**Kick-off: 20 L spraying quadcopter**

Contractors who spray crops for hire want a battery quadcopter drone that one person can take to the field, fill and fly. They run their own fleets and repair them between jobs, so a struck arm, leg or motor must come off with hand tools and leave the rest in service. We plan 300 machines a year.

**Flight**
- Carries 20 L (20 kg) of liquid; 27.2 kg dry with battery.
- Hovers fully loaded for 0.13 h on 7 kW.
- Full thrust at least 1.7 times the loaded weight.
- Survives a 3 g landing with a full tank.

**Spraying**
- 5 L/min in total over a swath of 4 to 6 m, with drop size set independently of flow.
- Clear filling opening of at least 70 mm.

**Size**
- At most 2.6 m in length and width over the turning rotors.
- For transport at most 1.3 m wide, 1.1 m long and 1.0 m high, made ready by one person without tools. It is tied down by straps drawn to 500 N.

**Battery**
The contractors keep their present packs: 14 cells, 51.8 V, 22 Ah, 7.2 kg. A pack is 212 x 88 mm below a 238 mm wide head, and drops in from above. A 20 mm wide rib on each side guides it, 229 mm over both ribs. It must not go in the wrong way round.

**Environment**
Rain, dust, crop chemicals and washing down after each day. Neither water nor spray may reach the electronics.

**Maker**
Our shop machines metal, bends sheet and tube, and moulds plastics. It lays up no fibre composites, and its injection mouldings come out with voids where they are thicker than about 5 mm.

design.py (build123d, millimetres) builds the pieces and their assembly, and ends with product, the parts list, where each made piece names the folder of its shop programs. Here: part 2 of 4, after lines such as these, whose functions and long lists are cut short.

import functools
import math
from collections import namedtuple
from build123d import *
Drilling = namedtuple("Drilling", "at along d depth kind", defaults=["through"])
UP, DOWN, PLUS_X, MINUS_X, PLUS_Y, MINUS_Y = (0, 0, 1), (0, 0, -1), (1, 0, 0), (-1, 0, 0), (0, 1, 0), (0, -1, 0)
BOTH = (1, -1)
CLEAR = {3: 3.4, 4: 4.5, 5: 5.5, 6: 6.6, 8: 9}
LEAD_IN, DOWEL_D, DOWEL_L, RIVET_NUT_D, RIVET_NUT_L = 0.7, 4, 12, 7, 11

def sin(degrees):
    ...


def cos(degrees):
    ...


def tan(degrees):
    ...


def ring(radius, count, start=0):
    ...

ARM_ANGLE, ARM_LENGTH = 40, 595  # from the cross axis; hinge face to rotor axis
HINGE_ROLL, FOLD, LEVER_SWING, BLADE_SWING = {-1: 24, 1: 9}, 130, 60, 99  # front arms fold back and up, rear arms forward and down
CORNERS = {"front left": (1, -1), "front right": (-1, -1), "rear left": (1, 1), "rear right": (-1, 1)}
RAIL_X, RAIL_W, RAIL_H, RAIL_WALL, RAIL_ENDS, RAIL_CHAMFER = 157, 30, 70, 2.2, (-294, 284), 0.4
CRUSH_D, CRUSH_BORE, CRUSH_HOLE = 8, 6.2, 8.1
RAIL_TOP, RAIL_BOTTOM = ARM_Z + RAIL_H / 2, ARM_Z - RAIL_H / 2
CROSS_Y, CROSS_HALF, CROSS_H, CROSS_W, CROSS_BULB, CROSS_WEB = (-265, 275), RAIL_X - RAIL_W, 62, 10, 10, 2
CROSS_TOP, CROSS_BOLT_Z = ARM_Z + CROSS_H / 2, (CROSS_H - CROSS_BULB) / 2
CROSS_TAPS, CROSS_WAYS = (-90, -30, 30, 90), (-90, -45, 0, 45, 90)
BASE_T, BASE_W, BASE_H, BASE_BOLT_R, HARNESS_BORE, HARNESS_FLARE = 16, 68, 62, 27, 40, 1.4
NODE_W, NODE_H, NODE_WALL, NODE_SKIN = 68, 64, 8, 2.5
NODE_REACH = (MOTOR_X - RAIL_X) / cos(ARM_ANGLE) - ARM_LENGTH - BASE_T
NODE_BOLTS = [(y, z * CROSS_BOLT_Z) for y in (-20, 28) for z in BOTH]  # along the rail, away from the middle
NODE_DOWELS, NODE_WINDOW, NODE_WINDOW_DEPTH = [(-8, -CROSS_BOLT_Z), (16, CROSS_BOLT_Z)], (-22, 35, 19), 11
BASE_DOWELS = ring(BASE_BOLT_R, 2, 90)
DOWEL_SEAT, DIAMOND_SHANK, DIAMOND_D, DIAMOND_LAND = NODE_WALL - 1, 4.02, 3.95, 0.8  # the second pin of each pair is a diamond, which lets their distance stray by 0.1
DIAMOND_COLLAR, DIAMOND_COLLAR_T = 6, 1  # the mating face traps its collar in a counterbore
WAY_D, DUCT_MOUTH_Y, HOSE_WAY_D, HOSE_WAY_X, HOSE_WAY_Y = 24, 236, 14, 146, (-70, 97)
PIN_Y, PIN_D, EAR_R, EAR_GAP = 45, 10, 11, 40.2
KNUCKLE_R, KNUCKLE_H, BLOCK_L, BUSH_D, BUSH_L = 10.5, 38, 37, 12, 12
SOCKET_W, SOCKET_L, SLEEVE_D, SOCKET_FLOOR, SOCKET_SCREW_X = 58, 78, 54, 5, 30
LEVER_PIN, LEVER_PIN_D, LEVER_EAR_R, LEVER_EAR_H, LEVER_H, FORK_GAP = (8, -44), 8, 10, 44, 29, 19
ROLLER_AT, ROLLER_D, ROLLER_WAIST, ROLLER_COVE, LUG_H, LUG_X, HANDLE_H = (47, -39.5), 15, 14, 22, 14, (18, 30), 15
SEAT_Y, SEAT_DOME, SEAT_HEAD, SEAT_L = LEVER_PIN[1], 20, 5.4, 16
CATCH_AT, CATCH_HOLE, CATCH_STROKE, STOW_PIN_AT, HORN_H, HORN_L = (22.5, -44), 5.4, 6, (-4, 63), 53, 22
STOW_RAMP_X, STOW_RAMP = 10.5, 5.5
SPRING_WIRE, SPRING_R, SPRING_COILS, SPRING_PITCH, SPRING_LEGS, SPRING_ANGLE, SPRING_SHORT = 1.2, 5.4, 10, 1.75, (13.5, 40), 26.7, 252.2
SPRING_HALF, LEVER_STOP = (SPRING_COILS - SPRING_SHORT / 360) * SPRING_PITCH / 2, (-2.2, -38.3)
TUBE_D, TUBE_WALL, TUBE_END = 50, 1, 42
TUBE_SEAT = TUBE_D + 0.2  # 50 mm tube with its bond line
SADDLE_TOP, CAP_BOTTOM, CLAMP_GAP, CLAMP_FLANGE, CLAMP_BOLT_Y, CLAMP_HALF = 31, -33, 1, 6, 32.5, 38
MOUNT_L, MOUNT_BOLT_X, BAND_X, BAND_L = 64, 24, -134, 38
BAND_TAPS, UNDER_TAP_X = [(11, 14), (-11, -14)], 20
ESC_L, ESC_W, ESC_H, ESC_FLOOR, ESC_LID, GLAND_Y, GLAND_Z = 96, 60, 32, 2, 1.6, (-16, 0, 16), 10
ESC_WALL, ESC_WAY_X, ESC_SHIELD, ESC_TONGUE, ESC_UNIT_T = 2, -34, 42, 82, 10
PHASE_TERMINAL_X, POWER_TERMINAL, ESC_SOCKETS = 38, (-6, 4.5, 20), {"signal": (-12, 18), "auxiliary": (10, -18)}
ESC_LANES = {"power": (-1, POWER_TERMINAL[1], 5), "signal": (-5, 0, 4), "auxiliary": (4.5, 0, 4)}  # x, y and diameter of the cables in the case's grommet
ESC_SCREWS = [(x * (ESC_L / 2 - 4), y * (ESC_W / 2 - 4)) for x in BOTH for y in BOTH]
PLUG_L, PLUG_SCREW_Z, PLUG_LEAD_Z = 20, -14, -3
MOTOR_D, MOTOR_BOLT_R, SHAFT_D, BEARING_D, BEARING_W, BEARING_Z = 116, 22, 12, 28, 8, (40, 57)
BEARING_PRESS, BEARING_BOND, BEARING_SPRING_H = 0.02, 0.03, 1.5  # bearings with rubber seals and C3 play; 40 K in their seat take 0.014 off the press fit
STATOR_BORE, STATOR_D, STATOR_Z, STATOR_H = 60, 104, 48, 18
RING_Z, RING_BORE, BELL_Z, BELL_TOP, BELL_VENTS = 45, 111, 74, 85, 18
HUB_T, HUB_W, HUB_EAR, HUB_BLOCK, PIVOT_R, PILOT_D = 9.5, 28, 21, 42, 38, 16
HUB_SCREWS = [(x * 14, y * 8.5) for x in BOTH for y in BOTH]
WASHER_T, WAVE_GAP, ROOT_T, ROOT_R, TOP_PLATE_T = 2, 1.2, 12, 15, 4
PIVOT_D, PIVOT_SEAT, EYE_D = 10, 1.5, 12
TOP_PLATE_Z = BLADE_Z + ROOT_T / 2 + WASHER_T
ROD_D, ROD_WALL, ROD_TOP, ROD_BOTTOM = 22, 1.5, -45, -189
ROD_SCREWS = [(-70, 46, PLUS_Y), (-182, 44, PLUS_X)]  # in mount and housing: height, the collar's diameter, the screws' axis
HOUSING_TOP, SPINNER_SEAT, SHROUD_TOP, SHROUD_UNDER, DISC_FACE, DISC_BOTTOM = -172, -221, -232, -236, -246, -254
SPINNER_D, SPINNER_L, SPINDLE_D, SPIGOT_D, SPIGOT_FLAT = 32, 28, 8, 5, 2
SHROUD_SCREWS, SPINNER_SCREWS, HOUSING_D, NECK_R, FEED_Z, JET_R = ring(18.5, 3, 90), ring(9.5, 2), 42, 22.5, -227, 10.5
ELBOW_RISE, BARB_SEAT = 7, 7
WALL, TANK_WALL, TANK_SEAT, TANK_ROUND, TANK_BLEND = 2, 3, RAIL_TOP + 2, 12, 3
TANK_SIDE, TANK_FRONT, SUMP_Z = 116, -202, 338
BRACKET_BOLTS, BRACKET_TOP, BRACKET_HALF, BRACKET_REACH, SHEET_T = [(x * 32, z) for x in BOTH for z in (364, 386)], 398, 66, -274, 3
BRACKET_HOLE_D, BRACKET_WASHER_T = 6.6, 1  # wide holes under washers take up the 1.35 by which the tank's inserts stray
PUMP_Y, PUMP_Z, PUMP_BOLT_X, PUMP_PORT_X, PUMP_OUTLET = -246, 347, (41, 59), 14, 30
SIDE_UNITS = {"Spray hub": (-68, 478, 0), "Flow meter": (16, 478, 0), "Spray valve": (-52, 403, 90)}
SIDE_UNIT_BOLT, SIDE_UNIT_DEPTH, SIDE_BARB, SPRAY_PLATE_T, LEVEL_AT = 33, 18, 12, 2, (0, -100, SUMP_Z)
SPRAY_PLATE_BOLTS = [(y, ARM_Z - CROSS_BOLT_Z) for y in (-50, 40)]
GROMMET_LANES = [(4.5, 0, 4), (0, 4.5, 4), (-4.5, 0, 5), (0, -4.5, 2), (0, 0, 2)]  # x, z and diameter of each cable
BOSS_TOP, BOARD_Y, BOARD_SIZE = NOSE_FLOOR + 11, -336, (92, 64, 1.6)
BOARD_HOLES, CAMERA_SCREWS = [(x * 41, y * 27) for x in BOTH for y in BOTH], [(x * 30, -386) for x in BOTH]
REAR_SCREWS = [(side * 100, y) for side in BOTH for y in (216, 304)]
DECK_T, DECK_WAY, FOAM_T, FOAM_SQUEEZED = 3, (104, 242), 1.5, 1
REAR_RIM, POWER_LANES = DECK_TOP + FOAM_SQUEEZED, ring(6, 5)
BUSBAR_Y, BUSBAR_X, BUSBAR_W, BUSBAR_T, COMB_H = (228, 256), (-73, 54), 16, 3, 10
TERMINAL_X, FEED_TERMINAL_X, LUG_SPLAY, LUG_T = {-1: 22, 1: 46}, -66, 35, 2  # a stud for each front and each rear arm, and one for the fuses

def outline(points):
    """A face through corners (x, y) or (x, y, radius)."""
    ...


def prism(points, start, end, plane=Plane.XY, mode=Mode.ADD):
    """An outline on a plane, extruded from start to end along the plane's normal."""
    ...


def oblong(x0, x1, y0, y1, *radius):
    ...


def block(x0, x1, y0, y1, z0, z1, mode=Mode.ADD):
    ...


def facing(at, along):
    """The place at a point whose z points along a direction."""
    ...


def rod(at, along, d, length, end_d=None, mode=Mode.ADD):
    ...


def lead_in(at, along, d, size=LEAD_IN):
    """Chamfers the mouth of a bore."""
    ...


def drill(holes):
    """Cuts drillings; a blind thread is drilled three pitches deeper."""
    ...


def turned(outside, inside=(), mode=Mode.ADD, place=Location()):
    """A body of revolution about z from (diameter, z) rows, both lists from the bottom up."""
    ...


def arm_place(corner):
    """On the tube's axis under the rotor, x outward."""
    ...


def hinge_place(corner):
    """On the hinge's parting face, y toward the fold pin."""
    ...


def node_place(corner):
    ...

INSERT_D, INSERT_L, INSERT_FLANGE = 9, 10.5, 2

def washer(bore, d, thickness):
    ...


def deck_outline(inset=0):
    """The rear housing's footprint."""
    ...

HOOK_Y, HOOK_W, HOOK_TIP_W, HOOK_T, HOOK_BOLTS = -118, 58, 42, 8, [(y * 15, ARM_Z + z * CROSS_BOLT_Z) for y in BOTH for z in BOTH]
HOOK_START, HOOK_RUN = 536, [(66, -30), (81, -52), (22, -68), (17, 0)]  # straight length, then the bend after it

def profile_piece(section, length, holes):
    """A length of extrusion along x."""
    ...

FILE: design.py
def node_holes(corner):
    side, end = CORNERS[corner]
    face = Plane(node_place(corner).inverse() * hinge_place(corner))
    counterbore = (DIAMOND_COLLAR + 0.2, DIAMOND_COLLAR_T, "blind")
    outer = [(0, 0, HARNESS_BORE, 12), *[(y, z, 5, 11, "tap") for y, z in ring(BASE_BOLT_R, 4, 45)], (*BASE_DOWELS[1], *counterbore), *[(y, z, DOWEL_D, NODE_WALL + 1, "ream") for y, z in BASE_DOWELS]]
    return [*[Drilling(tuple(face.from_local_coords((-BASE_T, y, z))), tuple(-face.x_dir), *hole) for y, z, *hole in outer],
            *[Drilling((0, end * y, z), (side, 0, 0), 6, 12, "tap through") for y, z in NODE_BOLTS],
            *[Drilling((0, end * y, z), (side, 0, 0), *counterbore) for y, z in NODE_DOWELS[1:]],
            *[Drilling((0, end * y, z), (side, 0, 0), DOWEL_D, NODE_WALL + 1, "ream") for y, z in NODE_DOWELS]]


def node(corner, drilled=True):
    """The wedge between rail and hinge, hollow from below."""
    side, end = CORNERS[corner]

    def wedge(foot, face, near, far, *radius):
        points = [((foot - across * sin(ARM_ANGLE)) / cos(ARM_ANGLE) if at_foot else face, across) for at_foot, across in ((1, near), (0, near), (0, far), (1, far))]
        return [(side * (a * cos(ARM_ANGLE) + b * sin(ARM_ANGLE)), end * (a * sin(ARM_ANGLE) - b * cos(ARM_ANGLE)), *radius) for a, b in points]

    with BuildPart() as part:
        prism(wedge(0, NODE_REACH, NODE_W / 2, -NODE_W / 2), -NODE_H / 2, NODE_H / 2)
        prism(wedge(NODE_WALL, NODE_REACH - NODE_WALL, NODE_W / 2 - NODE_SKIN, -26, 8.5), -NODE_H / 2, NODE_H / 2 - NODE_SKIN, mode=Mode.SUBTRACT)
        near, far, high = NODE_WINDOW
        prism(oblong(end * near, end * far, -high, high, 6.5), 0, side * NODE_WINDOW_DEPTH, Plane.YZ, Mode.SUBTRACT)
        drill(node_holes(corner) if drilled else [])
    return part.part


def make_front_left_node():
    return node("front left")


def make_front_right_node():
    return node("front right")


def make_rear_left_node():
    return node("rear left")


def make_rear_right_node():
    return node("rear right")


def strip(start, heading, run, thickness=SHEET_T):
    """The section of bent sheet whose underside begins at start; the sheet lies to the left of the heading."""
    faces, place = [], Pos(*start) * Rot(0, 0, heading)
    for length, bend in run:
        faces.append(place * Pos(length / 2, thickness / 2) * Face.make_rect(length, thickness))
        place *= Pos(length, 0)
        if bend:
            centre = 2 * thickness if bend > 0 else -thickness
            faces.append(place * Face.revolve(Edge.make_line((0, 0), (0, thickness)), abs(bend), Axis((0, centre, 0), (0, 0, bend))))
            place *= Pos(0, centre) * Rot(0, 0, bend) * Pos(0, -centre)
    return faces


def make_stow_hook():
    """Ties the folded aircraft down for transport, with a strap drawn to 500 N."""
    leg, knee, slant, *tip = (Plane.XZ * face for face in strip((RAIL_X + HOOK_T, HOOK_START), 90, HOOK_RUN, HOOK_T))
    slope, half = 90 + HOOK_RUN[0][1], HOOK_RUN[1][0] / 2
    sloping = Plane(slant.center(), (cos(slope), 0, sin(slope)), (-sin(slope), 0, cos(slope)))
    with BuildPart() as part:
        for face in (leg, knee):
            extrude(face, HOOK_W / 2, both=True)
        prism([(-half, -HOOK_W / 2), (half, -HOOK_TIP_W / 2), (half, HOOK_TIP_W / 2), (-half, HOOK_W / 2)], -HOOK_T / 2, HOOK_T / 2, sloping)
        for face in tip:
            extrude(face, HOOK_TIP_W / 2, both=True)
        drill([Drilling((RAIL_X, y, z), PLUS_X, CLEAR[5], HOOK_T) for y, z in HOOK_BOLTS])
        prism(HOOK_WINDOW, RAIL_X, RAIL_X + HOOK_T, Plane.YZ, Mode.SUBTRACT)
        prism(HOOK_EYE, -HOOK_T, HOOK_T, sloping, Mode.SUBTRACT)
    return part.part


HOOK_EYE = [(4, -16, 4), (33, 0, 4), (4, 16, 4)]  # from the middle of the sloping leg
HOOK_WINDOW = [(-20, 553, 4), (20, 553, 4), (7, 582, 4), (-7, 582, 4)]
BRACKET_START, BRACKET_BACK = 354, TANK_FRONT - 2
BRACKET_HOLES = [Drilling((x, BRACKET_BACK, z), MINUS_Y, BRACKET_HOLE_D, SHEET_T) for x, z in BRACKET_BOLTS]
BRACKET_WINDOW = oblong(-28, 28, PUMP_Y - 20, PUMP_Y + 22, 6)  # over the pumps' outlets
BRACKET_RUN = [(BRACKET_TOP - BRACKET_START - 2 * SHEET_T, 90), (BRACKET_BACK - BRACKET_REACH - 2 * SHEET_T, 0)]


def make_pump_bracket():
    with BuildPart() as part:
        for face in strip((BRACKET_BACK, BRACKET_START), 90, BRACKET_RUN):
            extrude(Plane.YZ * face, BRACKET_HALF, both=True)
        drill(BRACKET_HOLES)
        drill([Drilling((side * x, PUMP_Y, BRACKET_TOP), DOWN, CLEAR[4], SHEET_T) for side in BOTH for x in PUMP_BOLT_X])
        prism(BRACKET_WINDOW, BRACKET_TOP - SHEET_T, BRACKET_TOP, mode=Mode.SUBTRACT)
    return part.part


def side_place(piece):
    """Where a unit sits on the spray plate, z toward the tank."""
    y, z, turn = SIDE_UNITS[piece]
    return Plane((RAIL_X, y, z), MINUS_Y, MINUS_X).location * Rot(0, 0, turn)


SIDE_LUGS = [side_place(piece) * Pos(way * SIDE_UNIT_BOLT, 0, 0) for piece in SIDE_UNITS for way in BOTH]


def make_spray_plate():
    """Flat; x runs aft and y up."""
    with BuildPart() as part:
        prism([(-59, 553, 6), (49, 553, 6), (59, 470, 8), (-45, 361, 6), (-59, 361, 6), (-110, 470, 6), (-110, 488, 6), (-59, 530, 6)], 0, SPRAY_PLATE_T)
        for window in ([(-44, 532), (39, 532), (44, 488), (-94, 488)], [(-97, 468), (-60, 468), (-60, 388)], [(-44, 468), (42, 468), (-44, 378)]):
            prism([(*corner, 4) for corner in window], 0, SPRAY_PLATE_T, mode=Mode.SUBTRACT)
        drill([Drilling((y, z, 0), UP, CLEAR[5], SPRAY_PLATE_T) for y, z in (*SPRAY_PLATE_BOLTS, *[tuple(lug.position)[1:] for lug in SIDE_LUGS])])
    return part.part


DECK_HOLES = [Drilling((x, y, DECK_T), DOWN, d, DECK_T) for points, d in (([(x, CROSS_Y[1]) for x in CROSS_TAPS], CLEAR[4]), (REAR_SCREWS, CLEAR[5]), ([(0, y) for y in BUSBAR_Y], 14.5),
                                                                        ([(side * DECK_WAY[0], DECK_WAY[1]) for side in BOTH], WAY_D)) for x, y in points]


def make_power_deck(holes=DECK_HOLES):  # closes the rear housing from below
    with BuildPart() as part:
        prism(deck_outline(), 0, DECK_T)
        drill(holes)
    return part.part


def make_deck_spacer():
    with BuildPart() as part:
        prism(oblong(CROSS_TAPS[0] - 7, CROSS_TAPS[-1] + 7, -CROSS_W / 2, CROSS_W / 2, 2), 0, RAIL_TOP - CROSS_TOP)
        drill([Drilling((x, 0, 0), UP, CLEAR[4], RAIL_TOP - CROSS_TOP) for x in CROSS_TAPS])
    return part.part


def make_socket_gasket():  # seals the socket's studs in the deck
    with BuildPart() as part:
        prism(oblong(-13, 13, BUSBAR_Y[0] - 13, BUSBAR_Y[1] + 13, 8), 0, FOAM_T)
        drill([Drilling((0, y, 0), UP, 14.5, FOAM_T) for y in BUSBAR_Y])
    return part.part


STUD_X = [FEED_TERMINAL_X, *[side * x for side in BOTH for x in TERMINAL_X.values()]]


def make_busbar():  # 48 mm2 of copper
    with BuildPart() as part:
        prism(oblong(*BUSBAR_X, -BUSBAR_W / 2, BUSBAR_W / 2, 4), 0, BUSBAR_T)
        drill([Drilling((0, 0, 0), UP, 8.5, BUSBAR_T), *[Drilling((x, 0, 0), UP, 5, BUSBAR_T) for x in STUD_X]])
    return part.part


def make_busbar_comb():  # a wall between plus and minus that keeps them from turning, with 25 mm of creepage over it
    (left, right), half = BUSBAR_X, (BUSBAR_Y[1] - BUSBAR_Y[0] - BUSBAR_W - 1) / 2
    edge = [(left - 8, half, 2), (-14, half), (-8, 2.5), (8, 2.5), (14, half), (right + 8, half, 2)]
    with BuildPart() as part:
        prism([*edge, *[(x, -y, *r) for x, y, *r in edge[::-1]]], 0, COMB_H)
    return part.part


def make_hub_board():
    length, width, thickness = BOARD_SIZE
    with BuildPart() as part:
        prism(oblong(-length / 2, length / 2, -width / 2, width / 2), 0, thickness)
        drill([Drilling((x, y, 0), UP, 3.2, thickness) for x, y in BOARD_HOLES])
    return part.part


# ---- Arm hinge and latch
BASE_SEAT, FORK_FLOOR, WEB_X = -6, -11, -12
WEB_END, EAR_END, PIN_OFFSET = 35, CATCH_AT[0] + 7.5, PIN_Y - SOCKET_W / 2
# The horns' face, on which the socket's side lands when the arm is folded
HORN_FACE = [(PIN_OFFSET * sin(FOLD) + along * cos(FOLD), PIN_Y - PIN_OFFSET * cos(FOLD) + along * sin(FOLD)) for along in (2, HORN_L)]
BASE_HOLES = [*[Drilling((0, y, z), MINUS_X, 9.5, -BASE_SEAT, "flat") for y, z in ring(BASE_BOLT_R, 4, 45)],
              *[Drilling((BASE_SEAT, y, z), MINUS_X, CLEAR[5], BASE_T + BASE_SEAT) for y, z in ring(BASE_BOLT_R, 4, 45)],
              *[Drilling((0, y, z), MINUS_X, DOWEL_D, BASE_T, "ream") for y, z in BASE_DOWELS],
              Drilling((0, PIN_Y, BASE_H / 2), DOWN, PIN_D, BASE_H, "ream"),
              Drilling((*LEVER_PIN, LEVER_EAR_H / 2), DOWN, LEVER_PIN_D, LEVER_EAR_H, "ream"),
              *[Drilling((*LEVER_STOP, way * LEVER_EAR_H / 2), (0, 0, -way), DOWEL_D, 7.5, "ream") for way in BOTH],
              *[Drilling((*at, way * height / 2), (0, 0, -way), 8, 7.5, "tap through") for at, height in ((CATCH_AT, LEVER_EAR_H), (STOW_PIN_AT, HORN_H)) for way in BOTH]]


def make_hinge_base(holes=BASE_HOLES):
    edge, outer = BASE_W / 2, LEVER_PIN[1] - LEVER_EAR_R
    with BuildPart() as part:
        block(-BASE_T, 0, -edge, edge, -BASE_H / 2, BASE_H / 2)
        prism([(-BASE_T, edge), (EAR_R, edge), (EAR_R, PIN_Y + EAR_R, EAR_R), (-BASE_T, PIN_Y + EAR_R, 12)], -BASE_H / 2, BASE_H / 2)
        prism([(-BASE_T, edge), (EAR_R, edge), (EAR_R, PIN_Y + EAR_R), *HORN_FACE, (-BASE_T, HORN_FACE[1][1], 12)], -HORN_H / 2, HORN_H / 2)
        prism([(-BASE_T, -edge), (EAR_END, -edge), (EAR_END, outer, LEVER_EAR_R), (-BASE_T, outer, 10)], -LEVER_EAR_H / 2, LEVER_EAR_H / 2)
        prism(oblong(25, 90, -EAR_GAP / 2, EAR_GAP / 2, 5.5), WEB_X, 20, Plane.YZ, Mode.SUBTRACT)
        prism(oblong(WEB_END, 90, -EAR_GAP / 2, EAR_GAP / 2, 5.5), -BASE_T, WEB_X, Plane.YZ, Mode.SUBTRACT)
        prism(oblong(FORK_FLOOR, 40, -LEVER_H / 2 - 0.2, LEVER_H / 2 + 0.2, 5.5), edge, 70, Plane.XZ, Mode.SUBTRACT)
        rod((-BASE_T, 0, 0), PLUS_X, HARNESS_BORE, BASE_T, mode=Mode.SUBTRACT)
        lead_in((0, 0, 0), MINUS_X, HARNESS_BORE, HARNESS_FLARE)
        drill(holes)
    return part.part


STOW_HOLE = Vector(STOW_PIN_AT[0], STOW_PIN_AT[1] - PIN_Y).rotate(Axis.Z, -FOLD) + Vector(0, PIN_Y)
SOCKET_HOLES = [Drilling((0, PIN_Y, KNUCKLE_H / 2), DOWN, BUSH_D, KNUCKLE_H, "ream"), Drilling((STOW_HOLE.X, STOW_HOLE.Y, KNUCKLE_H / 2), DOWN, CATCH_HOLE, KNUCKLE_H),
                *[Drilling((SOCKET_SCREW_X, 0, way * SOCKET_W / 2), (0, 0, -way), 4, 4.5, "tap through") for way in BOTH],
                *[Drilling((0, 23, way * 23), PLUS_X, 8, BLOCK_L - 4, "flat") for way in BOTH],  # to save weight
                Drilling((LUG_X[0], SEAT_Y, 0), PLUS_X, 8, LUG_X[1] - LUG_X[0], "tap through")]


def make_arm_socket(holes=SOCKET_HOLES):
    half, (back, front), edge, lug = SOCKET_W / 2, LUG_X, PIN_Y + KNUCKLE_R, SEAT_Y - 7
    with BuildPart() as part:
        prism([(-half, -half, 18), (half, -half, 4), (half, half, 4), (-half, half, 18)], 0, BLOCK_L, Plane.YZ)
        rod((0, 0, 0), PLUS_X, SLEEVE_D, SOCKET_L)
        with BuildSketch(Plane.XY.offset(-KNUCKLE_H / 2)):
            add(outline([(0, half - 1), (BLOCK_L, half - 1), (BLOCK_L, half), (26, half, 6.5), (21, edge, 3), (0, edge)]))
            with Locations((0, PIN_Y)):
                Circle(KNUCKLE_R)
            add(outline([(0, PIN_Y), (-KNUCKLE_R * cos(45), PIN_Y - KNUCKLE_R * sin(45)), (0, PIN_Y - KNUCKLE_R / cos(45), 6.5), (0, 24), (1, 24)]))
        extrude(amount=KNUCKLE_H)
        for way in BOTH:  # as the arm folds, the stow pin rides up this ramp and drops into its hole
            prism([(PIN_Y, way * KNUCKLE_H / 2), (edge, way * KNUCKLE_H / 2), (edge, way * (KNUCKLE_H / 2 - STOW_RAMP))], STOW_RAMP_X, BLOCK_L, Plane.YZ, Mode.SUBTRACT)
        # The lug carries the seat screw, which is set 0.1 past touching the shut roller, for 1.5 kN of preload, and locked by its nut
        prism([(8, 1 - half), (8, -half), (back, -half, 6.5), (back, lug, 2), (front, lug, 1), (front, -half, 6.5), (BLOCK_L, -half), (BLOCK_L, 1 - half)], -LUG_H / 2, LUG_H / 2)
        rod((0, 0, 0), PLUS_X, HARNESS_BORE, SOCKET_FLOOR, mode=Mode.SUBTRACT)
        rod((SOCKET_FLOOR, 0, 0), PLUS_X, TUBE_SEAT, SOCKET_L, mode=Mode.SUBTRACT)
        lead_in((0, 0, 0), PLUS_X, HARNESS_BORE, HARNESS_FLARE)
        lead_in((SOCKET_L, 0, 0), MINUS_X, TUBE_SEAT)
        drill(holes)
    return part.part


FORK_END, CHEEK_CHAMFER = 55.5, 0.5
LEVER_HOLES = [*[Drilling((*at, LEVER_H / 2), DOWN, LEVER_PIN_D, LEVER_H, "ream") for at in (LEVER_PIN, ROLLER_AT)], Drilling((*CATCH_AT, LEVER_H / 2), DOWN, CATCH_HOLE, LEVER_H)]


def make_latch_lever(holes=LEVER_HOLES):
    """Its heel stops on the base's joint face, and its cheeks cover the catch pin through the whole swing."""
    pad = -SLEEVE_D / 2 - 0.5
    with BuildPart() as part:
        prism([(0, -31.5), (0, -52, 1.5), (40, -52, 30), (88, -39, 30), (126, -38, 20), (150, -50, 2), (153, -45, 2), (128, -32, 20), (84, -32, 7), (78, pad, 3), (69, pad, 3), (62, -32, 7),
               (34, -32, 7), (24, -29.6, 6), (8, -29.6, 6)], -LEVER_H / 2, LEVER_H / 2)
        chamfer(part.edges().filter_by(Axis.Z, reverse=True), CHEEK_CHAMFER)
        block(0, FORK_END, -60, -20, -FORK_GAP / 2, FORK_GAP / 2, Mode.SUBTRACT)
        for way in BOTH:
            block(FORK_END + 7, 160, -60, -20, way * HANDLE_H / 2, way * LEVER_H, Mode.SUBTRACT)
        drill(holes)
    return part.part


def headed_pin(d, head, grip, groove, clip, tail=2.5):
    """Rows of a pin whose head bears on z = 0 and whose clip's groove begins at -grip."""
    end = -grip - clip - tail
    return [(d - 1, end), (d, end + 0.5), (d, -grip - clip), (groove, -grip - clip), (groove, -grip), (d, -grip), (d, 0), (head, 0), (head, 2.5), (head - 1, 3)]


def tube_rows(bore, d, length):
    return [(d - 0.6, 0), (d, 0.3), (d, length - 0.3), (d - 0.6, length)], [(bore, 0), (bore, length)]


SHAFT_ROWS = headed_pin(SHAFT_D, PILOT_D - 0.06, BELL_TOP - BEARING_Z[0], 11.5, 1.1)  # DIN 471 12
# Turned pieces as (diameter, z) rows: outside, then inside
ROWS = {
    "rail sleeve": tuple([(d, 0), (d, RAIL_W - RAIL_WALL)] for d in (CRUSH_D, CRUSH_BORE)),
    "hinge pin": (headed_pin(PIN_D - 0.04, 16, BASE_H + 0.2, 8, 1.05), []),  # DIN 6799 8
    "lever pin": (headed_pin(LEVER_PIN_D - 0.04, 14, LEVER_EAR_H + 0.2, 5, 0.75), []),  # DIN 6799 5, for shafts of 6 to 8
    "roller pin": (headed_pin(LEVER_PIN_D - 0.04, 14, LEVER_H + 0.2, 5, 0.75), []),  # DIN 6799 5, for shafts of 6 to 8
    "latch roller": tube_rows(LEVER_PIN_D + 0.1, ROLLER_D, FORK_GAP - 0.4),
    "motor shaft": (SHAFT_ROWS, [(7, SHAFT_ROWS[0][1]), (7, SHAFT_ROWS[-1][1])]),
    "bearing spacer": tube_rows(22, BEARING_D - 0.1, BEARING_Z[0] - BEARING_SPRING_H - SADDLE_TOP),
    "inner spacer": tube_rows(SHAFT_D + 0.1, 16.5, BEARING_Z[1] - BEARING_Z[0] - BEARING_W),
    "blade sleeve": tube_rows(6.1, PIVOT_D - 0.04, ROOT_T + 2 * WASHER_T + WAVE_GAP + 2 * PIVOT_SEAT),
    "motor base": ([(92, SADDLE_TOP), (100, SADDLE_TOP + 2.5), (100, SADDLE_TOP + 3.5), (STATOR_BORE + 2, SADDLE_TOP + 3.5), (STATOR_BORE + 2, STATOR_Z), (STATOR_BORE - 0.06, STATOR_Z), (STATOR_BORE - 0.06, 66), (STATOR_BORE - 2, 67)],
                   [(BEARING_D + 1, SADDLE_TOP), (BEARING_D + BEARING_BOND, SADDLE_TOP + 0.5), (BEARING_D + BEARING_BOND, BEARING_Z[1] - 2), (BEARING_D - BEARING_PRESS, BEARING_Z[1] - 1),
                    (BEARING_D - BEARING_PRESS, BEARING_Z[1] + BEARING_W), (24, BEARING_Z[1] + BEARING_W), (24, 67)]),  # two 6001 bearings: the upper stays tight when hot, the lower is bonded under its preload
    "motor bell": ([(16.5, BEARING_Z[1] + BEARING_W), (16.5, BELL_Z - 4), (RING_BORE - 1, BELL_Z - 4), (RING_BORE - 0.06, BELL_Z - 3.5), (RING_BORE - 0.06, BELL_Z), (MOTOR_D, BELL_Z), (MOTOR_D, BELL_Z + 3), (106, BELL_TOP)],
                   [(SHAFT_D + 0.05, BEARING_Z[1] + BEARING_W), (SHAFT_D + 0.05, BELL_TOP)]),
    "tube plug": ([(46, -14), (TUBE_D - 2 * TUBE_WALL - 0.2, -12), (TUBE_D - 2 * TUBE_WALL - 0.2, 0), (TUBE_D, 0), (TUBE_D, 10), (42, PLUG_L)], [(43, -14), (43, 8), (0, 8), (0, PLUG_L)]),
    "rod mount": ([(44, -75), (ROD_SCREWS[0][1], -74), (ROD_SCREWS[0][1], -65), (27, -65), (27, CAP_BOTTOM - 5), (ROD_SCREWS[0][1], CAP_BOTTOM - 5), (52, CAP_BOTTOM - 5), (52, CAP_BOTTOM)],
                  [(ROD_D + 1, -75), (ROD_D + 0.1, -74.5), (ROD_D + 0.1, ROD_TOP), (19.5, ROD_TOP), (19.5, CAP_BOTTOM)]),
    "atomizer housing": ([(HOUSING_D, SPINNER_SEAT), (HOUSING_D, -186), (ROD_SCREWS[1][1], -186), (ROD_SCREWS[1][1], -178), (27, HOUSING_TOP)],  # it cools the motor through a film of thermal paste
                         [(SPINNER_D + 0.7, SPINNER_SEAT), (SPINNER_D + 0.1, SPINNER_SEAT + 0.5), (SPINNER_D + 0.1, ROD_BOTTOM - 2.5), (18, ROD_BOTTOM - 2.5), (18, ROD_BOTTOM),
                          (ROD_D + 0.1, ROD_BOTTOM), (ROD_D + 0.1, HOUSING_TOP - 0.5), (ROD_D + 1, HOUSING_TOP)]),
    "atomizer shroud": ([(84, -245), (84, -239), (70, SHROUD_TOP), (2 * NECK_R, SHROUD_TOP), (2 * NECK_R, SPINNER_SEAT)],
                        [(78, -245), (78, -240), (70, SHROUD_UNDER), (SPINDLE_D + 1, SHROUD_UNDER), (SPINDLE_D + 1, SPINNER_SEAT)]),
    "atomizer disc": ([(35, DISC_BOTTOM), (36, DISC_BOTTOM + 0.5), (36, DISC_FACE - 3), (68, DISC_FACE - 2), (68, DISC_FACE)], [(2 * SPIGOT_FLAT, DISC_BOTTOM), (2 * SPIGOT_FLAT, DISC_FACE)]),
}


def turned_piece(name, holes=()):
    with BuildPart() as part:
        turned(*ROWS[name])
        drill(holes)
    return part.part


PIN_BORE = Drilling((0, 0, ROWS["hinge pin"][0][0][1]), UP, 6, 56, "blind")  # from below


def make_hinge_pin():
    return turned_piece("hinge pin", [PIN_BORE])


def make_lever_pin():
    return turned_piece("lever pin")


def make_roller_pin():
    return turned_piece("roller pin")


def make_latch_roller():  # its waist is hollowed to suit the seat screw's dome
    with BuildPart() as part:
        turned(*ROWS["latch roller"])
        with BuildSketch(Plane.XZ):
            with Locations((ROLLER_WAIST / 2 + ROLLER_COVE, FORK_GAP / 2 - 0.2)):
                Circle(ROLLER_COVE)
        revolve(mode=Mode.SUBTRACT)
    return part.part


def make_lever_spring():
    heel = Rot(0, 0, -SPRING_SHORT) * Pos(0, SPRING_R, SPRING_HALF)
    with BuildPart() as part:
        turned(*[[(2 * SPRING_R + way * SPRING_WIRE, z * (SPRING_HALF + SPRING_WIRE / 2 + 0.05)) for z in (-1, 1)] for way in (1.05, -1.05)])
        rod(heel.position, direction(heel, MINUS_X), SPRING_WIRE, SPRING_LEGS[0])
        rod((0, SPRING_R, -SPRING_HALF), PLUS_X, SPRING_WIRE, SPRING_LEGS[1])
    return part.part


# ---- Arm
TUBE_START = SOCKET_FLOOR - ARM_LENGTH


def tube_holes(corner):
    across = Plane(arm_place(corner).inverse() * hinge_place(corner))
    return [*[Drilling(tuple(across.from_local_coords((SOCKET_SCREW_X, 0, way * TUBE_D / 2))), tuple(across.z_dir * -way), 4.2, 3) for way in BOTH],
            Drilling((BAND_X + ESC_WAY_X, 0, TUBE_D / 2), DOWN, 16, 5), Drilling((0, 0, -TUBE_D / 2), UP, 16, 5)]


def arm_tube(corner):
    with BuildPart() as part:
        with BuildSketch(Plane.YZ.offset(TUBE_START)):
            Circle(TUBE_D / 2)
            Circle(TUBE_D / 2 - TUBE_WALL, mode=Mode.SUBTRACT)
        extrude(amount=TUBE_END - TUBE_START)
        drill(tube_holes(corner))
    return part.part

def make_front_left_tube():
    return arm_tube("front left")


def make_front_right_tube():
    return arm_tube("front right")


def make_rear_left_tube():
    return arm_tube("rear left")


def make_rear_right_tube():
    return arm_tube("rear right")


def saddle_section():
    """The upper half of a split clamp on the 50 mm tube, with a flat back."""
    half = [(CLAMP_HALF, CLAMP_GAP / 2), (CLAMP_HALF, CLAMP_FLANGE, 1), (28, CLAMP_FLANGE), (21.5, 19), (21.5, SADDLE_TOP, 1)]
    return outline([*half, *[(-x, *rest) for x, *rest in half[::-1]]]) - Face(Wire.make_circle(TUBE_D / 2))


def band_section(wall=2):
    flanges, below = (outline(oblong(-CLAMP_HALF, CLAMP_HALF, -depth, -CLAMP_GAP / 2)) for depth in (CLAMP_FLANGE, TUBE_D))
    return flanges + (below & Face(Wire.make_circle(TUBE_D / 2 + wall))) - Face(Wire.make_circle(TUBE_D / 2))


def cap_section():
    """A band with a keel for the lamp or the atomizer."""
    return band_section(3) + outline(oblong(-11, 11, CAP_BOTTOM, -20, 1)) - Face(Wire.make_circle(TUBE_D / 2))


MOUNT_BOLTS = [(x * MOUNT_BOLT_X, y * CLAMP_BOLT_Y) for x in BOTH for y in BOTH]
BAND_BOLTS = [(0, y * CLAMP_BOLT_Y) for y in BOTH]
FLANGE_T, SADDLE_SEAT = CLAMP_FLANGE - CLAMP_GAP / 2, 4.5
MOTOR_SADDLE_HOLES = [*[Drilling((x, y, CLAMP_GAP / 2), UP, 4, FLANGE_T, "tap through") for x, y in MOUNT_BOLTS],
                      *[Drilling((x, y, SADDLE_TOP - 16), UP, 7.5, 16 - SADDLE_SEAT, "flat") for x, y in ring(MOTOR_BOLT_R, 4, 45)],
                      *[Drilling((x, y, SADDLE_TOP - SADDLE_SEAT), UP, CLEAR[4], SADDLE_SEAT) for x, y in ring(MOTOR_BOLT_R, 4, 45)]]
MOTOR_CAP_HOLES = [*[Drilling((x, y, -CLAMP_GAP / 2), DOWN, CLEAR[4], FLANGE_T) for x, y in MOUNT_BOLTS], Drilling((0, 0, CAP_BOTTOM), UP, 16, 10),
                   *[Drilling((way * UNDER_TAP_X, 0, CAP_BOTTOM), UP, 4, 8.5, "tap through") for way in BOTH]]
BAND_SADDLE_HOLES = [*[Drilling((x, y, CLAMP_GAP / 2), UP, 4, FLANGE_T, "tap through") for x, y in BAND_BOLTS], Drilling((0, 0, SADDLE_TOP), DOWN, 16, 8),
                     *[Drilling((x, y, SADDLE_TOP), DOWN, 4, 12.5, "tap through") for x, y in BAND_TAPS]]
BAND_CAP_HOLES = [Drilling((x, y, -CLAMP_GAP / 2), DOWN, CLEAR[4], FLANGE_T) for x, y in BAND_BOLTS]


def make_motor_saddle():
    return profile_piece(saddle_section(), MOUNT_L, MOTOR_SADDLE_HOLES)


def make_motor_clamp():
    return profile_piece(cap_section(), MOUNT_L, MOTOR_CAP_HOLES)


def make_controller_saddle():
    return profile_piece(saddle_section(), BAND_L, BAND_SADDLE_HOLES)


def make_controller_clamp():
    return profile_piece(band_section(), BAND_L, BAND_CAP_HOLES)


CASE_HOLES = [*[Drilling((x, y, ESC_H), DOWN, 3, 8, "tap") for x, y in ESC_SCREWS], Drilling((ESC_WAY_X, 0, 0), UP, 16, ESC_FLOOR),
              *[Drilling((x, y, 0), UP, CLEAR[4], ESC_FLOOR) for x, y in BAND_TAPS],
              *[Drilling((ESC_L / 2, y, GLAND_Z), MINUS_X, 10, 7, "tap through") for y in GLAND_Y]]


def make_controller_case(holes=CASE_HOLES):
    """A flange shields the fins at its inboard end, and a tongue runs out under the phase leads to the motor."""
    x, y = ESC_L / 2, ESC_W / 2
    flank = [(x, y, 4), (7 - x, y, 6.5), (2 - x, y + 3, 1), (-x - 2.3, y + 3, 1)]
    with BuildPart() as part:
        prism([*flank, *[(a, -b, r) for a, b, r in flank[::-1]]], 0, ESC_SHIELD)
        block(-x - 0.4, x, -ESC_W, ESC_W, ESC_H, ESC_SHIELD, Mode.SUBTRACT)
        prism([(x - 8, -y), (x, -y), (ESC_TONGUE, -20, 4), (ESC_TONGUE, 20, 4), (x, y), (x - 8, y)], 0, ESC_FLOOR)
        prism([(ESC_WALL - x, ESC_WALL - y, 14), (x - 6, ESC_WALL - y, 6.5), (x - 6, y - ESC_WALL, 6.5), (ESC_WALL - x, y - ESC_WALL, 14)], ESC_FLOOR, ESC_H, mode=Mode.SUBTRACT)
        prism(oblong(0, x - ESC_WALL, -22, 22, 6.5), GLAND_Z + 8, ESC_H, mode=Mode.SUBTRACT)
        drill(holes)
    return part.part


LID_HOLES = [Drilling((x, y, ESC_LID), DOWN, CLEAR[3], ESC_LID) for x, y in ESC_SCREWS]


def lid_section():
    fins = [point for y in range(20, -21, -5) for point in ((y + 1, ESC_LID), (y + 0.7, ESC_LID + 6), (y - 0.7, ESC_LID + 6), (y - 1, ESC_LID))]
    return outline([(-ESC_W / 2, 0), (ESC_W / 2, 0), (ESC_W / 2, ESC_LID), *fins, (-ESC_W / 2, ESC_LID)])


def make_controller_lid():
    return profile_piece(lid_section(), ESC_L, LID_HOLES)


PLUG_HOLES = [Drilling((-PLUG_SCREW_Z, 0, PLUG_L), DOWN, 6, 12, "tap through"), Drilling((-PLUG_LEAD_Z, 0, PLUG_L), DOWN, 3, 12)]


def make_tube_plug():
    return turned_piece("tube plug", PLUG_HOLES)


# ---- Lift motor and hub
MOTOR_SEAT, MOTOR_MOAT = SADDLE_TOP + 7, (33, 55)
DRAIN_D, MOAT_DRAINS = 3, ring(25, 2, 90)  # the moat drains on both sides of the saddle
MOTOR_BASE_HOLES = [*[Drilling((x, y, MOTOR_SEAT), DOWN, 4, MOTOR_SEAT - SADDLE_TOP, "tap through") for x, y in ring(MOTOR_BOLT_R, 4, 45)],
                    *[Drilling((x, y, MOTOR_SEAT), DOWN, DRAIN_D, MOTOR_SEAT - SADDLE_TOP) for x, y in MOAT_DRAINS],
                    *[Drilling((x, y, SADDLE_TOP + 3.5), DOWN, 12.5, 3.5) for x, y in ring(38.5, 12, 15)]]
BELL_HOLES = [Drilling((x, y, BELL_TOP), DOWN, 4, 9, "tap through") for x, y in HUB_SCREWS]
BELL_RIM, BELL_BOSS, BELL_SKIN, BELL_BOSS_T, VENT_W, VENT_R, VENT_Z = 51.5, 21, 2, 9, 12, 53, BELL_Z + 3


def make_motor_base(holes=MOTOR_BASE_HOLES):
    with BuildPart() as part:
        turned(*ROWS["motor base"])
        turned(*[[(d, MOTOR_SEAT), (d, BELL_Z)] for d in MOTOR_MOAT[::-1]], Mode.SUBTRACT)  # parts the bearings from the stator's heat
        drill(holes)
    return part.part


def make_motor_shaft():
    return turned_piece("motor shaft")


def make_bearing_spacer():
    return turned_piece("bearing spacer")


def make_inner_spacer():  # backs the upper inner ring while the shaft is pressed in
    return turned_piece("inner spacer")


def make_motor_bell(holes=BELL_HOLES, vents=True):
    nose = ROWS["motor bell"][0][0][0]
    with BuildPart() as part:
        turned(*ROWS["motor bell"])
        turned([(2 * BELL_RIM, 60), (2 * BELL_RIM, BELL_TOP - BELL_SKIN)],
               [(nose, 60), (nose, BELL_TOP - BELL_BOSS_T), (2 * BELL_BOSS, BELL_TOP - BELL_BOSS_T), (2 * BELL_BOSS, BELL_TOP - BELL_SKIN)], Mode.SUBTRACT)
        if vents:
            with BuildSketch(Plane.XY.offset(VENT_Z)):
                with PolarLocations(VENT_R + 6, BELL_VENTS):
                    SlotCenterToCenter(12, VENT_W)
            extrude(amount=10, mode=Mode.SUBTRACT)
        drill(holes)
    return part.part


HUB_TOP, PILOT_L = TOP_PLATE_Z - BELL_TOP, 5
# Each sleeve stands in a seat of the hub and one of the plate, so that the blade's pull stays off the screw
HUB_HOLES = [Drilling((0, 0, HUB_TOP), DOWN, 23, HUB_TOP - PILOT_L, "flat"), Drilling((0, 0, PILOT_L), DOWN, PILOT_D, PILOT_L, "ream"),
             *[Drilling((x, y, HUB_TOP), DOWN, CLEAR[4], HUB_TOP) for x, y in HUB_SCREWS],
             *[Drilling((way * PIVOT_R, 0, HUB_T), DOWN, PIVOT_D, PIVOT_SEAT, "flat") for way in BOTH],
             *[Drilling((way * PIVOT_R, 0, HUB_T), DOWN, 6, HUB_T, "tap through") for way in BOTH]]
PLATE_SEATS = [Drilling((way * PIVOT_R, 0, 0), UP, PIVOT_D, PIVOT_SEAT, "flat") for way in BOTH]


def make_propeller_hub(holes=HUB_HOLES):
    x, tip = HUB_BLOCK / 2, PIVOT_R + HUB_EAR / 2
    end = [(x, -HUB_W / 2), (tip, 1 - HUB_EAR / 2, 9), (tip, HUB_EAR / 2 - 1, 9), (x, HUB_W / 2)]
    with BuildPart() as part:
        prism([*end, *[(-a, -b, *r) for a, b, *r in end]], 0, HUB_T)
        block(-x, x, -HUB_W / 2, HUB_W / 2, 0, HUB_TOP)
        drill(holes)
        lead_in((0, 0, 0), UP, PILOT_D)
    return part.part


def make_hub_plate(seats=PLATE_SEATS):
    with BuildPart() as part:
        with BuildSketch():
            SlotCenterToCenter(2 * PIVOT_R, HUB_W)
            with Locations(*HUB_SCREWS):
                Circle(CLEAR[4] / 2, mode=Mode.SUBTRACT)
            with GridLocations(2 * PIVOT_R, 0, 2, 1):
                Circle(6.4 / 2, mode=Mode.SUBTRACT)
        extrude(amount=TOP_PLATE_T)
        drill(seats)
    return part.part


def make_blade_sleeve():
    return turned_piece("blade sleeve")


# ---- Atomizer
MOUNT_SCREWS, COLLAR_SCREWS = ([Drilling(tuple(Vector(0, 0, z) + Vector(axis) * way * d / 2), tuple(Vector(axis) * -way), 4, (d - ROD_D) / 2 + 0.5, "tap through") for way in BOTH] for z, d, axis in ROD_SCREWS)
ROD_MOUNT_HOLES = [*[Drilling((way * UNDER_TAP_X, 0, CAP_BOTTOM), DOWN, CLEAR[4], 5) for way in BOTH], *[Drilling((way * UNDER_TAP_X, 0, -75), UP, 8.5, 10) for way in BOTH], *MOUNT_SCREWS]
HOSE_EXIT_Z, HOSE_EXIT_D = -145, 14
ROD_HOLES = [*[Drilling(tuple(Vector(0, 0, z) - Vector(axis) * ROD_D / 2), axis, 4.2, ROD_D) for z, _, axis in ROD_SCREWS], Drilling((0, -ROD_D / 2, HOSE_EXIT_Z), PLUS_Y, HOSE_EXIT_D, 6)]
HOUSING_DRAIN = Drilling((0, HOUSING_D / 2, SPINNER_SEAT + SPINNER_L + DRAIN_D / 2), MINUS_Y, DRAIN_D, 13)  # lets out what runs down the rod onto the motor
HOUSING_HOLES = [*COLLAR_SCREWS, HOUSING_DRAIN, *[Drilling((x, y, SPINNER_SEAT), UP, 3, 7, "tap") for x, y in SHROUD_SCREWS]]
# A gallery leads from the barb in under the motor, to the jet beside the shaft
SHROUD_HOLES = [*[Drilling((x, y, SPINNER_SEAT), DOWN, CLEAR[3], SPINNER_SEAT - SHROUD_UNDER) for x, y in SHROUD_SCREWS + SPINNER_SCREWS],
                Drilling((0, -NECK_R, FEED_Z), PLUS_Y, 6, 10.5, "tap"), Drilling((0, -JET_R, SHROUD_UNDER), UP, 5, 5.5, "tap")]
CUP_D, CUP_DEPTH, CHANNELS, CHANNEL_W, CHANNEL_DEPTH, CHANNEL_R = (12, 30), 5, 24, 2, 1, (14, 36)


def make_rod_mount():
    return turned_piece("rod mount", ROD_MOUNT_HOLES)


def make_atomizer_rod():
    with BuildPart() as part:
        turned(*[[(d, ROD_BOTTOM), (d, ROD_TOP)] for d in (ROD_D, ROD_D - 2 * ROD_WALL)])
        drill(ROD_HOLES)
    return part.part


def make_atomizer_housing():
    return turned_piece("atomizer housing", HOUSING_HOLES)


def make_atomizer_shroud():
    return turned_piece("atomizer shroud", SHROUD_HOLES)


def disc_bore():
    """A sliding fit on the spindle's spigot and its flat."""
    return Face(Wire.make_circle(SPIGOT_D / 2 + 0.02)) - outline(oblong(SPIGOT_FLAT + 0.02, SPIGOT_D, -SPIGOT_D, SPIGOT_D))


def make_atomizer_disc():
    """The liquid spreads round the wall of the central cup, and overflows into all channels alike"""
    bore = Plane.XY.offset(DISC_BOTTOM) * disc_bore()
    with BuildPart() as part:
        turned(*ROWS["atomizer disc"])
        turned(*[[(d, DISC_FACE - CUP_DEPTH), (d, DISC_FACE)] for d in CUP_D[::-1]], Mode.SUBTRACT)
        with BuildSketch(Plane.XY.offset(DISC_FACE)):
            with PolarLocations(sum(CHANNEL_R) / 2, CHANNELS):
                SlotCenterToCenter(CHANNEL_R[1] - CHANNEL_R[0], CHANNEL_W)
        extrude(amount=-CHANNEL_DEPTH, mode=Mode.SUBTRACT)
        extrude(bore, DISC_FACE - DISC_BOTTOM, dir=UP, mode=Mode.SUBTRACT)
    return part.part


# ---- Standard parts
def cap_screw(d, length):
    head = {3: 5.5, 4: 7, 5: 8.5, 6: 10}[d]
    return screw([(head, 0), (head, 0.9 * d), (0.9 * head, d)], d, length, {3: 2.5, 4: 3, 5: 4, 6: 5}[d])


def button_screw(d, length):
    head = {3: 5.7, 4: 7.6, 5: 9.5, 6: 10.5}[d]
    return screw([(head, 0), (head, 0.08 * d), (0.9 * head, 0.22 * d), (0.55 * head, 0.55 * d)], d, length, {3: 2, 4: 2.5, 5: 3, 6: 4}[d])


def screw(head, d, length, key):
    with BuildPart() as part:
        turned([(0.77 * d, -length), (d, 0.12 * d - length), (d, 0), *head])
        with BuildSketch(Plane.XY.offset(head[-1][1])):
            RegularPolygon(key / 2, 6, major_radius=False)
        extrude(amount=-0.55 * head[-1][1], mode=Mode.SUBTRACT)
    return part.part


def nut(d, flats, height, collar=0):
    with BuildPart() as part:
        with BuildSketch():
            RegularPolygon(flats / 2, 6, major_radius=False)
        extrude(amount=height)
        if collar:
            rod((0, 0, height), UP, 0.94 * flats, collar, 0.8 * flats)
        rod((0, 0, 0), UP, d, height + collar, mode=Mode.SUBTRACT)
    return part.part


def e_clip(groove, d, thickness):
    with BuildPart() as part:
        add(washer(groove, d, thickness))
        block(0, d, -0.4 * groove, 0.4 * groove, 0, thickness, Mode.SUBTRACT)
    return part.part


def make_circlip():
    with BuildPart() as part:
        add(washer(11.5, 15.5, 1))
        block(5.8, 9, -3.6, 3.6, 0, 1)
        block(0, 10, -0.8, 0.8, 0, 1, Mode.SUBTRACT)
    return part.part


def round_part(outside, inside=()):
    with BuildPart() as part:
        turned(outside, inside)
    return part.part


def make_hinge_bush():
    return round_part([(BUSH_D - 0.6, -BUSH_L), (BUSH_D, 0.6 - BUSH_L), (BUSH_D, 0), (18, 0), (18, 0.4), (16.8, 1)], [(PIN_D, -BUSH_L), (PIN_D, 1)])


def make_tank_insert():  # its knurl is left off
    with BuildPart() as part:
        turned([(INSERT_D, -INSERT_L), (INSERT_D, 0), (14, 0), (14, INSERT_FLANGE)], [(0, -INSERT_L), (0, 1.5 - INSERT_L), (5, 1.5 - INSERT_L), (5, INSERT_FLANGE)])
        fillet(part.edges().filter_by(GeomType.CIRCLE).sort_by(Axis.Z)[0], 2)
    return part.part


def make_diamond_pin():  # its head bears on two lands, and is relieved along x
    head, tip = DOWEL_L - DOWEL_SEAT, DIAMOND_D / 2 + DIAMOND_LAND / 2 / tan(30)
    with BuildPart() as part:
        turned([(DIAMOND_D, 0), (DIAMOND_D, head - 1), (DIAMOND_D - 1.2, head)])
        prism([(tip * tan(30), 0), (0, tip), (-tip * tan(30), 0), (0, -tip)], 0, head, mode=Mode.INTERSECT)
        turned([(DOWEL_D - 0.6, -DOWEL_SEAT), (DIAMOND_SHANK, 0.3 - DOWEL_SEAT), (DIAMOND_SHANK, 0)])  # 4 p6, pressed into 4 H7
        rod((0, 0, 0), DOWN, DIAMOND_COLLAR, DIAMOND_COLLAR_T)
    return part.part


def make_rivet_nut():  # its knurl and the bulge behind the wall are left off
    return round_part([(RIVET_NUT_D, -RIVET_NUT_L), (RIVET_NUT_D, -LEAD_IN), (RIVET_NUT_D + 2 * LEAD_IN, 0)], [(5, -RIVET_NUT_L), (5, 0)])


def wave_washer(bore, d, gap, thickness=0.3):  # drawn as one bow, 0.2 into what it presses
    rise = gap + 0.2 - thickness
    with BuildPart() as part:
        with BuildSketch(Plane.XZ):
            with BuildLine():
                for z in (0, thickness):
                    ThreePointArc((-d / 2 - 0.1, rise + z), (0, z), (d / 2 + 0.1, rise + z))
                for way in BOTH:
                    Line((way * (d / 2 + 0.1), rise), (way * (d / 2 + 0.1), rise + thickness))
            make_face()
        extrude(amount=d, both=True)
        turned(*[[(size, -1), (size, gap + 1)] for size in (d, bore)], Mode.INTERSECT)
    return part.part


def make_seat_screw():
    with BuildPart() as part:
        with BuildSketch():
            RegularPolygon(6.5, 6, major_radius=False, rotation=30)
        extrude(amount=SEAT_HEAD + 1)
        with Locations((0, 0, SEAT_HEAD - SEAT_DOME)):
            Sphere(SEAT_DOME, mode=Mode.INTERSECT)
        turned([(6.6, -SEAT_L), (8, 0.7 - SEAT_L), (8, 0)])
    return part.part


def grommet(hole, bore, wall):
    return round_part([(hole - 0.5, -wall - 1.5), (hole + 1.4, -wall), (hole, -wall), (hole, 0), (hole + 3, 0), (hole + 3, 1.5)], [(bore, -wall - 1.5), (bore, 1.5)])


def make_sealing_grommet():
    with BuildPart() as part:
        add(grommet(22, 2, WALL))
        drill([Drilling((x, -z, 2), DOWN, d, 8) for x, z, d in GROMMET_LANES[:4]])
    return part.part


def make_power_grommet():
    with BuildPart() as part:
        add(grommet(WAY_D, 0, DECK_T))
        drill([Drilling((x, y, 2), DOWN, 5, 8) for x, y in POWER_LANES])
    return part.part


def plunger_body(d, thread, flats, height, pin):
    with BuildPart() as part:
        add(nut(pin + 0.1, flats, height))
        turned([(d, -thread), (d, 0)], [(pin + 0.1, -thread), (pin + 0.1, 0)])
    return part.part


def make_cable_lug():
    with BuildPart() as part:
        prism([(-6, -6, 5.9), (14, -6), (14, 6), (-6, 6, 5.9)], 0, LUG_T)
        rod((8, 0, 4.3), PLUS_X, 8.5, 16)
        rod((10, 0, 4.3), PLUS_X, 5.5, 14, mode=Mode.SUBTRACT)
        rod((0, 0, 0), UP, 5.3, LUG_T, mode=Mode.SUBTRACT)
    return part.part


def make_ring_terminal():
    with BuildPart() as part:
        prism([(-4.5, -4.5, 4.4), (4.5, -4.5, 2), (9, -1.5), (9, 1.5), (4.5, 4.5, 2), (-4.5, 4.5, 4.4)], 0, 1)
        rod((7, 0, 2.3), PLUS_X, 4.5, 9)
        rod((9, 0, 2.3), PLUS_X, 3, 7, mode=Mode.SUBTRACT)
        rod((0, 0, 0), UP, 5.3, 1, mode=Mode.SUBTRACT)
    return part.part


def make_fuse_holder():
    with BuildPart() as part:
        prism(oblong(6, 46, 12, 40, 2), 0, 18)
        prism([(-6, -6, 2), (6, -6, 2), (20, 20), (-6, 20, 2)], 0, BUSBAR_T)
        rod((0, 0, 0), UP, CLEAR[4], BUSBAR_T, mode=Mode.SUBTRACT)
    return part.part


def cable_bush(hole, length):
    return round_part([(hole - 0.1, -length), (hole - 0.1, 0), (hole + 3, 0), (hole + 3, 1)], [(hole - 1.4, -length), (hole - 1.4, 1)])


def make_case_grommet():  # its head closes on the four cables, and its sleeve lines the tube's hole
    with BuildPart() as part:
        turned([(15.5, -12), (16, -11), (16, 0), (19, 0), (19, 1.5)], [(14.6, -12), (14.6, -1), (0, -1), (0, 1.5)])
        drill([Drilling((x, way * y, 2), DOWN, d, 4) for x, y, d in ESC_LANES.values() for way in (BOTH if y else (1,))])
    return part.part


def make_cable_gland():
    with BuildPart() as part:
        add(nut(5, 13, 3))
        turned([(10, -8), (10, 5), (14, 5), (14, 15), (10, 20)], [(5, -8), (5, 20)])
    return part.part


def ear_clip(d, barb):  # drawn in one with the hose wall that it squeezes on the barb
    with BuildPart() as part:
        block(0, d / 2 + 2.5, -1.5, 1.5, 0, 5)
        rod((0, 0, 0), UP, d + 1, 5)
        rod((0, 0, 0), UP, barb, 5, mode=Mode.SUBTRACT)
    return part.part


def make_hose_barb():  # a swivel elbow for 8 x 5 hose, its barb along x
    with BuildPart() as part:
        add(nut(4, 8, 3))
        turned([(6, -5), (6, 3), (9, 3), (9, ELBOW_RISE + 4)])
        turned([(6, 0), (6, 13), (5.2, 14), (6, 14), (4.8, 18)], place=facing((0, 0, ELBOW_RISE), PLUS_X))
        rod((0, 0, -5), UP, 4, ELBOW_RISE + 7.5, mode=Mode.SUBTRACT)
        rod((0, 0, ELBOW_RISE), PLUS_X, 3.8, 18, mode=Mode.SUBTRACT)
    return part.part


def make_feed_jet():  # ends inside the disc's cup
    reach = SHROUD_UNDER - DISC_FACE + 2
    with BuildPart() as part:
        add(nut(3.6, 7, 3))
        turned([(5, -4), (5, reach)], [(3.6, -4), (3.6, reach)])
    return part.part


# ---- Bought units
def make_stator():
    with BuildPart() as part:
        turned([(72, STATOR_Z), (72, STATOR_Z + STATOR_H)], [(STATOR_BORE, STATOR_Z), (STATOR_BORE, STATOR_Z + STATOR_H)])
        for start, end, width, over in ((35, STATOR_D / 2 - 1, 3, 0), (37, 49, 5.6, 4), (STATOR_D / 2 - 1.8, STATOR_D / 2, 7, 0)):  # teeth, coils, shoes
            with BuildSketch(Plane.XY.offset(STATOR_Z - over)):
                with PolarLocations((start + end) / 2, 36):
                    Rectangle(end - start, width)
            extrude(amount=STATOR_H + 2 * over)
    return part.part


def make_magnet_ring():
    with BuildPart() as part:
        turned([(MOTOR_D, RING_Z), (MOTOR_D, BELL_Z)], [(RING_BORE, RING_Z), (RING_BORE, BELL_Z)])
        with BuildSketch(Plane.XY.offset(STATOR_Z - 1)):  # magnets
            with PolarLocations(54.4, 42):
                Rectangle(3.2, 6.4)
        extrude(amount=STATOR_H + 2)
    return part.part


def make_speed_controller():  # every lead ends in a screw terminal or keyed socket that is reached with the lid off
    top, (x, y, z) = ESC_FLOOR + ESC_UNIT_T, POWER_TERMINAL
    with BuildPart() as part:
        prism(oblong(-20, PHASE_TERMINAL_X, -25, 25, 2), ESC_FLOOR, top)
        block(PHASE_TERMINAL_X - 12, PHASE_TERMINAL_X, -22, 22, top, top + 5)
        block(x, x + 12, -2 * y, 2 * y, top, z + 5)
        for at in (*[(PHASE_TERMINAL_X - 6, phase, top + 5) for phase in GLAND_Y], *[(x + 6, way * y, z + 5) for way in BOTH]):
            rod(at, UP, 6, 2)
        for at in ESC_SOCKETS.values():
            block(at[0] - 6, at[0] + 6, at[1] - 3.5, at[1] + 3.5, top, top + 4)
        rod((17, 0, top), UP, 13, 14)
        drill([*[Drilling((PHASE_TERMINAL_X, phase, GLAND_Z), MINUS_X, 5, 9) for phase in GLAND_Y], *[Drilling((x, way * y, z), PLUS_X, 5, 9) for way in BOTH],
               *[Drilling((*at, top), DOWN, CLEAR[4], ESC_UNIT_T) for at in BAND_TAPS]])
    return part.part


def make_atomizer_motor():
    with BuildPart() as part:
        rod((0, 0, SPINNER_SEAT), UP, SPINNER_D, SPINNER_L)
        drill([Drilling((0, 0, SPINNER_SEAT), UP, SPINDLE_D + 0.1, 22), *[Drilling((x, y, SPINNER_SEAT), UP, 3, 6, "flat") for x, y in SPINNER_SCREWS]])
    return part.part


def make_atomizer_shaft():  # a flat drives the disc, and a lock nut holds it against the shoulder
    with BuildPart() as part:
        turned([(4, DISC_BOTTOM - 7), (4, DISC_BOTTOM + 1), (SPIGOT_D, DISC_BOTTOM + 1), (SPIGOT_D, DISC_FACE), (SPINDLE_D, DISC_FACE), (SPINDLE_D, SPINNER_SEAT + 22)])
        block(SPIGOT_FLAT, SPIGOT_D, -SPIGOT_D, SPIGOT_D, DISC_BOTTOM + 1, DISC_FACE, Mode.SUBTRACT)
    return part.part


PUMP_FOOT = BRACKET_TOP - SHEET_T - PUMP_Z


def make_pump():
    """Head inboard and motor outboard along x; the inlet is under the head and the outlet at its highest point, so the tank floods it and drives its air out."""
    with BuildPart() as part:
        turned([(44, 2), (54, 6), (54, 22), (60, 22), (60, 28), (48, 28), (48, 36), (66, 36), (66, 82), (58, 88)], place=facing((0, 0, 0), PLUS_X))
        block(34, 66, -7, 7, 22, PUMP_FOOT)
        for y, z in ring(29, 4, 45):
            rod((8, y, z), PLUS_X, 9, 20)
        rod((PUMP_PORT_X, 0, -16), DOWN, 10, 24)
        rod((PUMP_PORT_X, 0, 0), UP, 12, PUMP_OUTLET)
        drill([Drilling((PUMP_PORT_X, 0, 0), DOWN, 8, 40), Drilling((PUMP_PORT_X, 0, 0), UP, 6, PUMP_OUTLET)])
        rod((8, 0, 0), PLUS_X, 40, 12, mode=Mode.SUBTRACT)
        rod((20, 0, 0), PLUS_X, 8.1, 40, mode=Mode.SUBTRACT)
        drill([Drilling((x, 0, PUMP_FOOT), DOWN, 4, 9, "flat") for x in PUMP_BOLT_X])
    return part.part


def make_pump_impeller():
    return round_part([(36, 10), (36, 18), (8, 18), (8, 60)])


def side_unit(width, height, barbs=(), coil=0):
    """A sealed box with two lugs; z points off the spray plate."""
    depth = SIDE_UNIT_DEPTH
    with BuildPart() as part:
        prism(oblong(-width / 2, width / 2, -height / 2, height / 2, 5), 0, depth)
        with BuildSketch():
            SlotCenterToCenter(2 * SIDE_UNIT_BOLT, 15)
        extrude(amount=SHEET_T)
        drill([Drilling((way * SIDE_UNIT_BOLT, 0, 0), UP, CLEAR[5], SHEET_T) for way in BOTH])
        for x in barbs:
            rod((x, -height / 2 - 12, depth / 2), PLUS_Y, 6, height + 24)
            rod((x, -height / 2 - 12, depth / 2), PLUS_Y, 4, height + 24, mode=Mode.SUBTRACT)
            if coil:
                rod((x, 0, depth), UP, 20, coil)
    return part.part


SUCTION_X, SUCTION_Z, SUCTION_SEAT = 10, 18, 16


def make_strainer():  # comes out with the outlet cap; the mesh in its windows is left off
    with BuildPart() as part:
        turned([(32, -68), (32, -13)], [(0, -68), (0, -66), (29, -66), (29, -15), (14, -15), (14, -20), (11, -20), (11, -13)])
        with BuildSketch(Plane.XY.offset(-64)):
            with PolarLocations(15, 6):
                Rectangle(8, 13)
        extrude(amount=47, mode=Mode.SUBTRACT)
    return part.part


def make_outlet_valve():
    """The strainer's stem through the cap, two push-in sockets that let go of the hoses by hand, and the drain cock's lever; z points down from the cap's crown."""
    with BuildPart() as part:
        turned([(11, -20), (11, -12), (12, -12), (12, 0), (26, 0), (26, 58), (18, 64)])
        for side in BOTH:
            turned([(17, -8), (17, 28), (14, 28), (14, 30), (18, 30), (18, 32)], place=facing((side * SUCTION_X, 0, SUCTION_Z), PLUS_Y))
        drill([Drilling((0, 0, -20), UP, 8, 70), Drilling((-SUCTION_X, 0, SUCTION_Z), PLUS_X, 7.5, 2 * SUCTION_X)])
        for side in BOTH:
            turned([(9, -5), (9, SUCTION_SEAT), (12, SUCTION_SEAT), (12, 32)], mode=Mode.SUBTRACT, place=facing((side * SUCTION_X, 0, SUCTION_Z), PLUS_Y))
        prism([(-10, 44), (-60, 48, 8), (-84, 46, 6), (-92, 36, 2), (-99, 40, 2), (-90, 56, 8), (-68, 60), (-62, 90, 3), (-50, 90, 3), (-50, 62, 4), (-10, 57)], -5, 5, Plane.XZ)
    return part.part
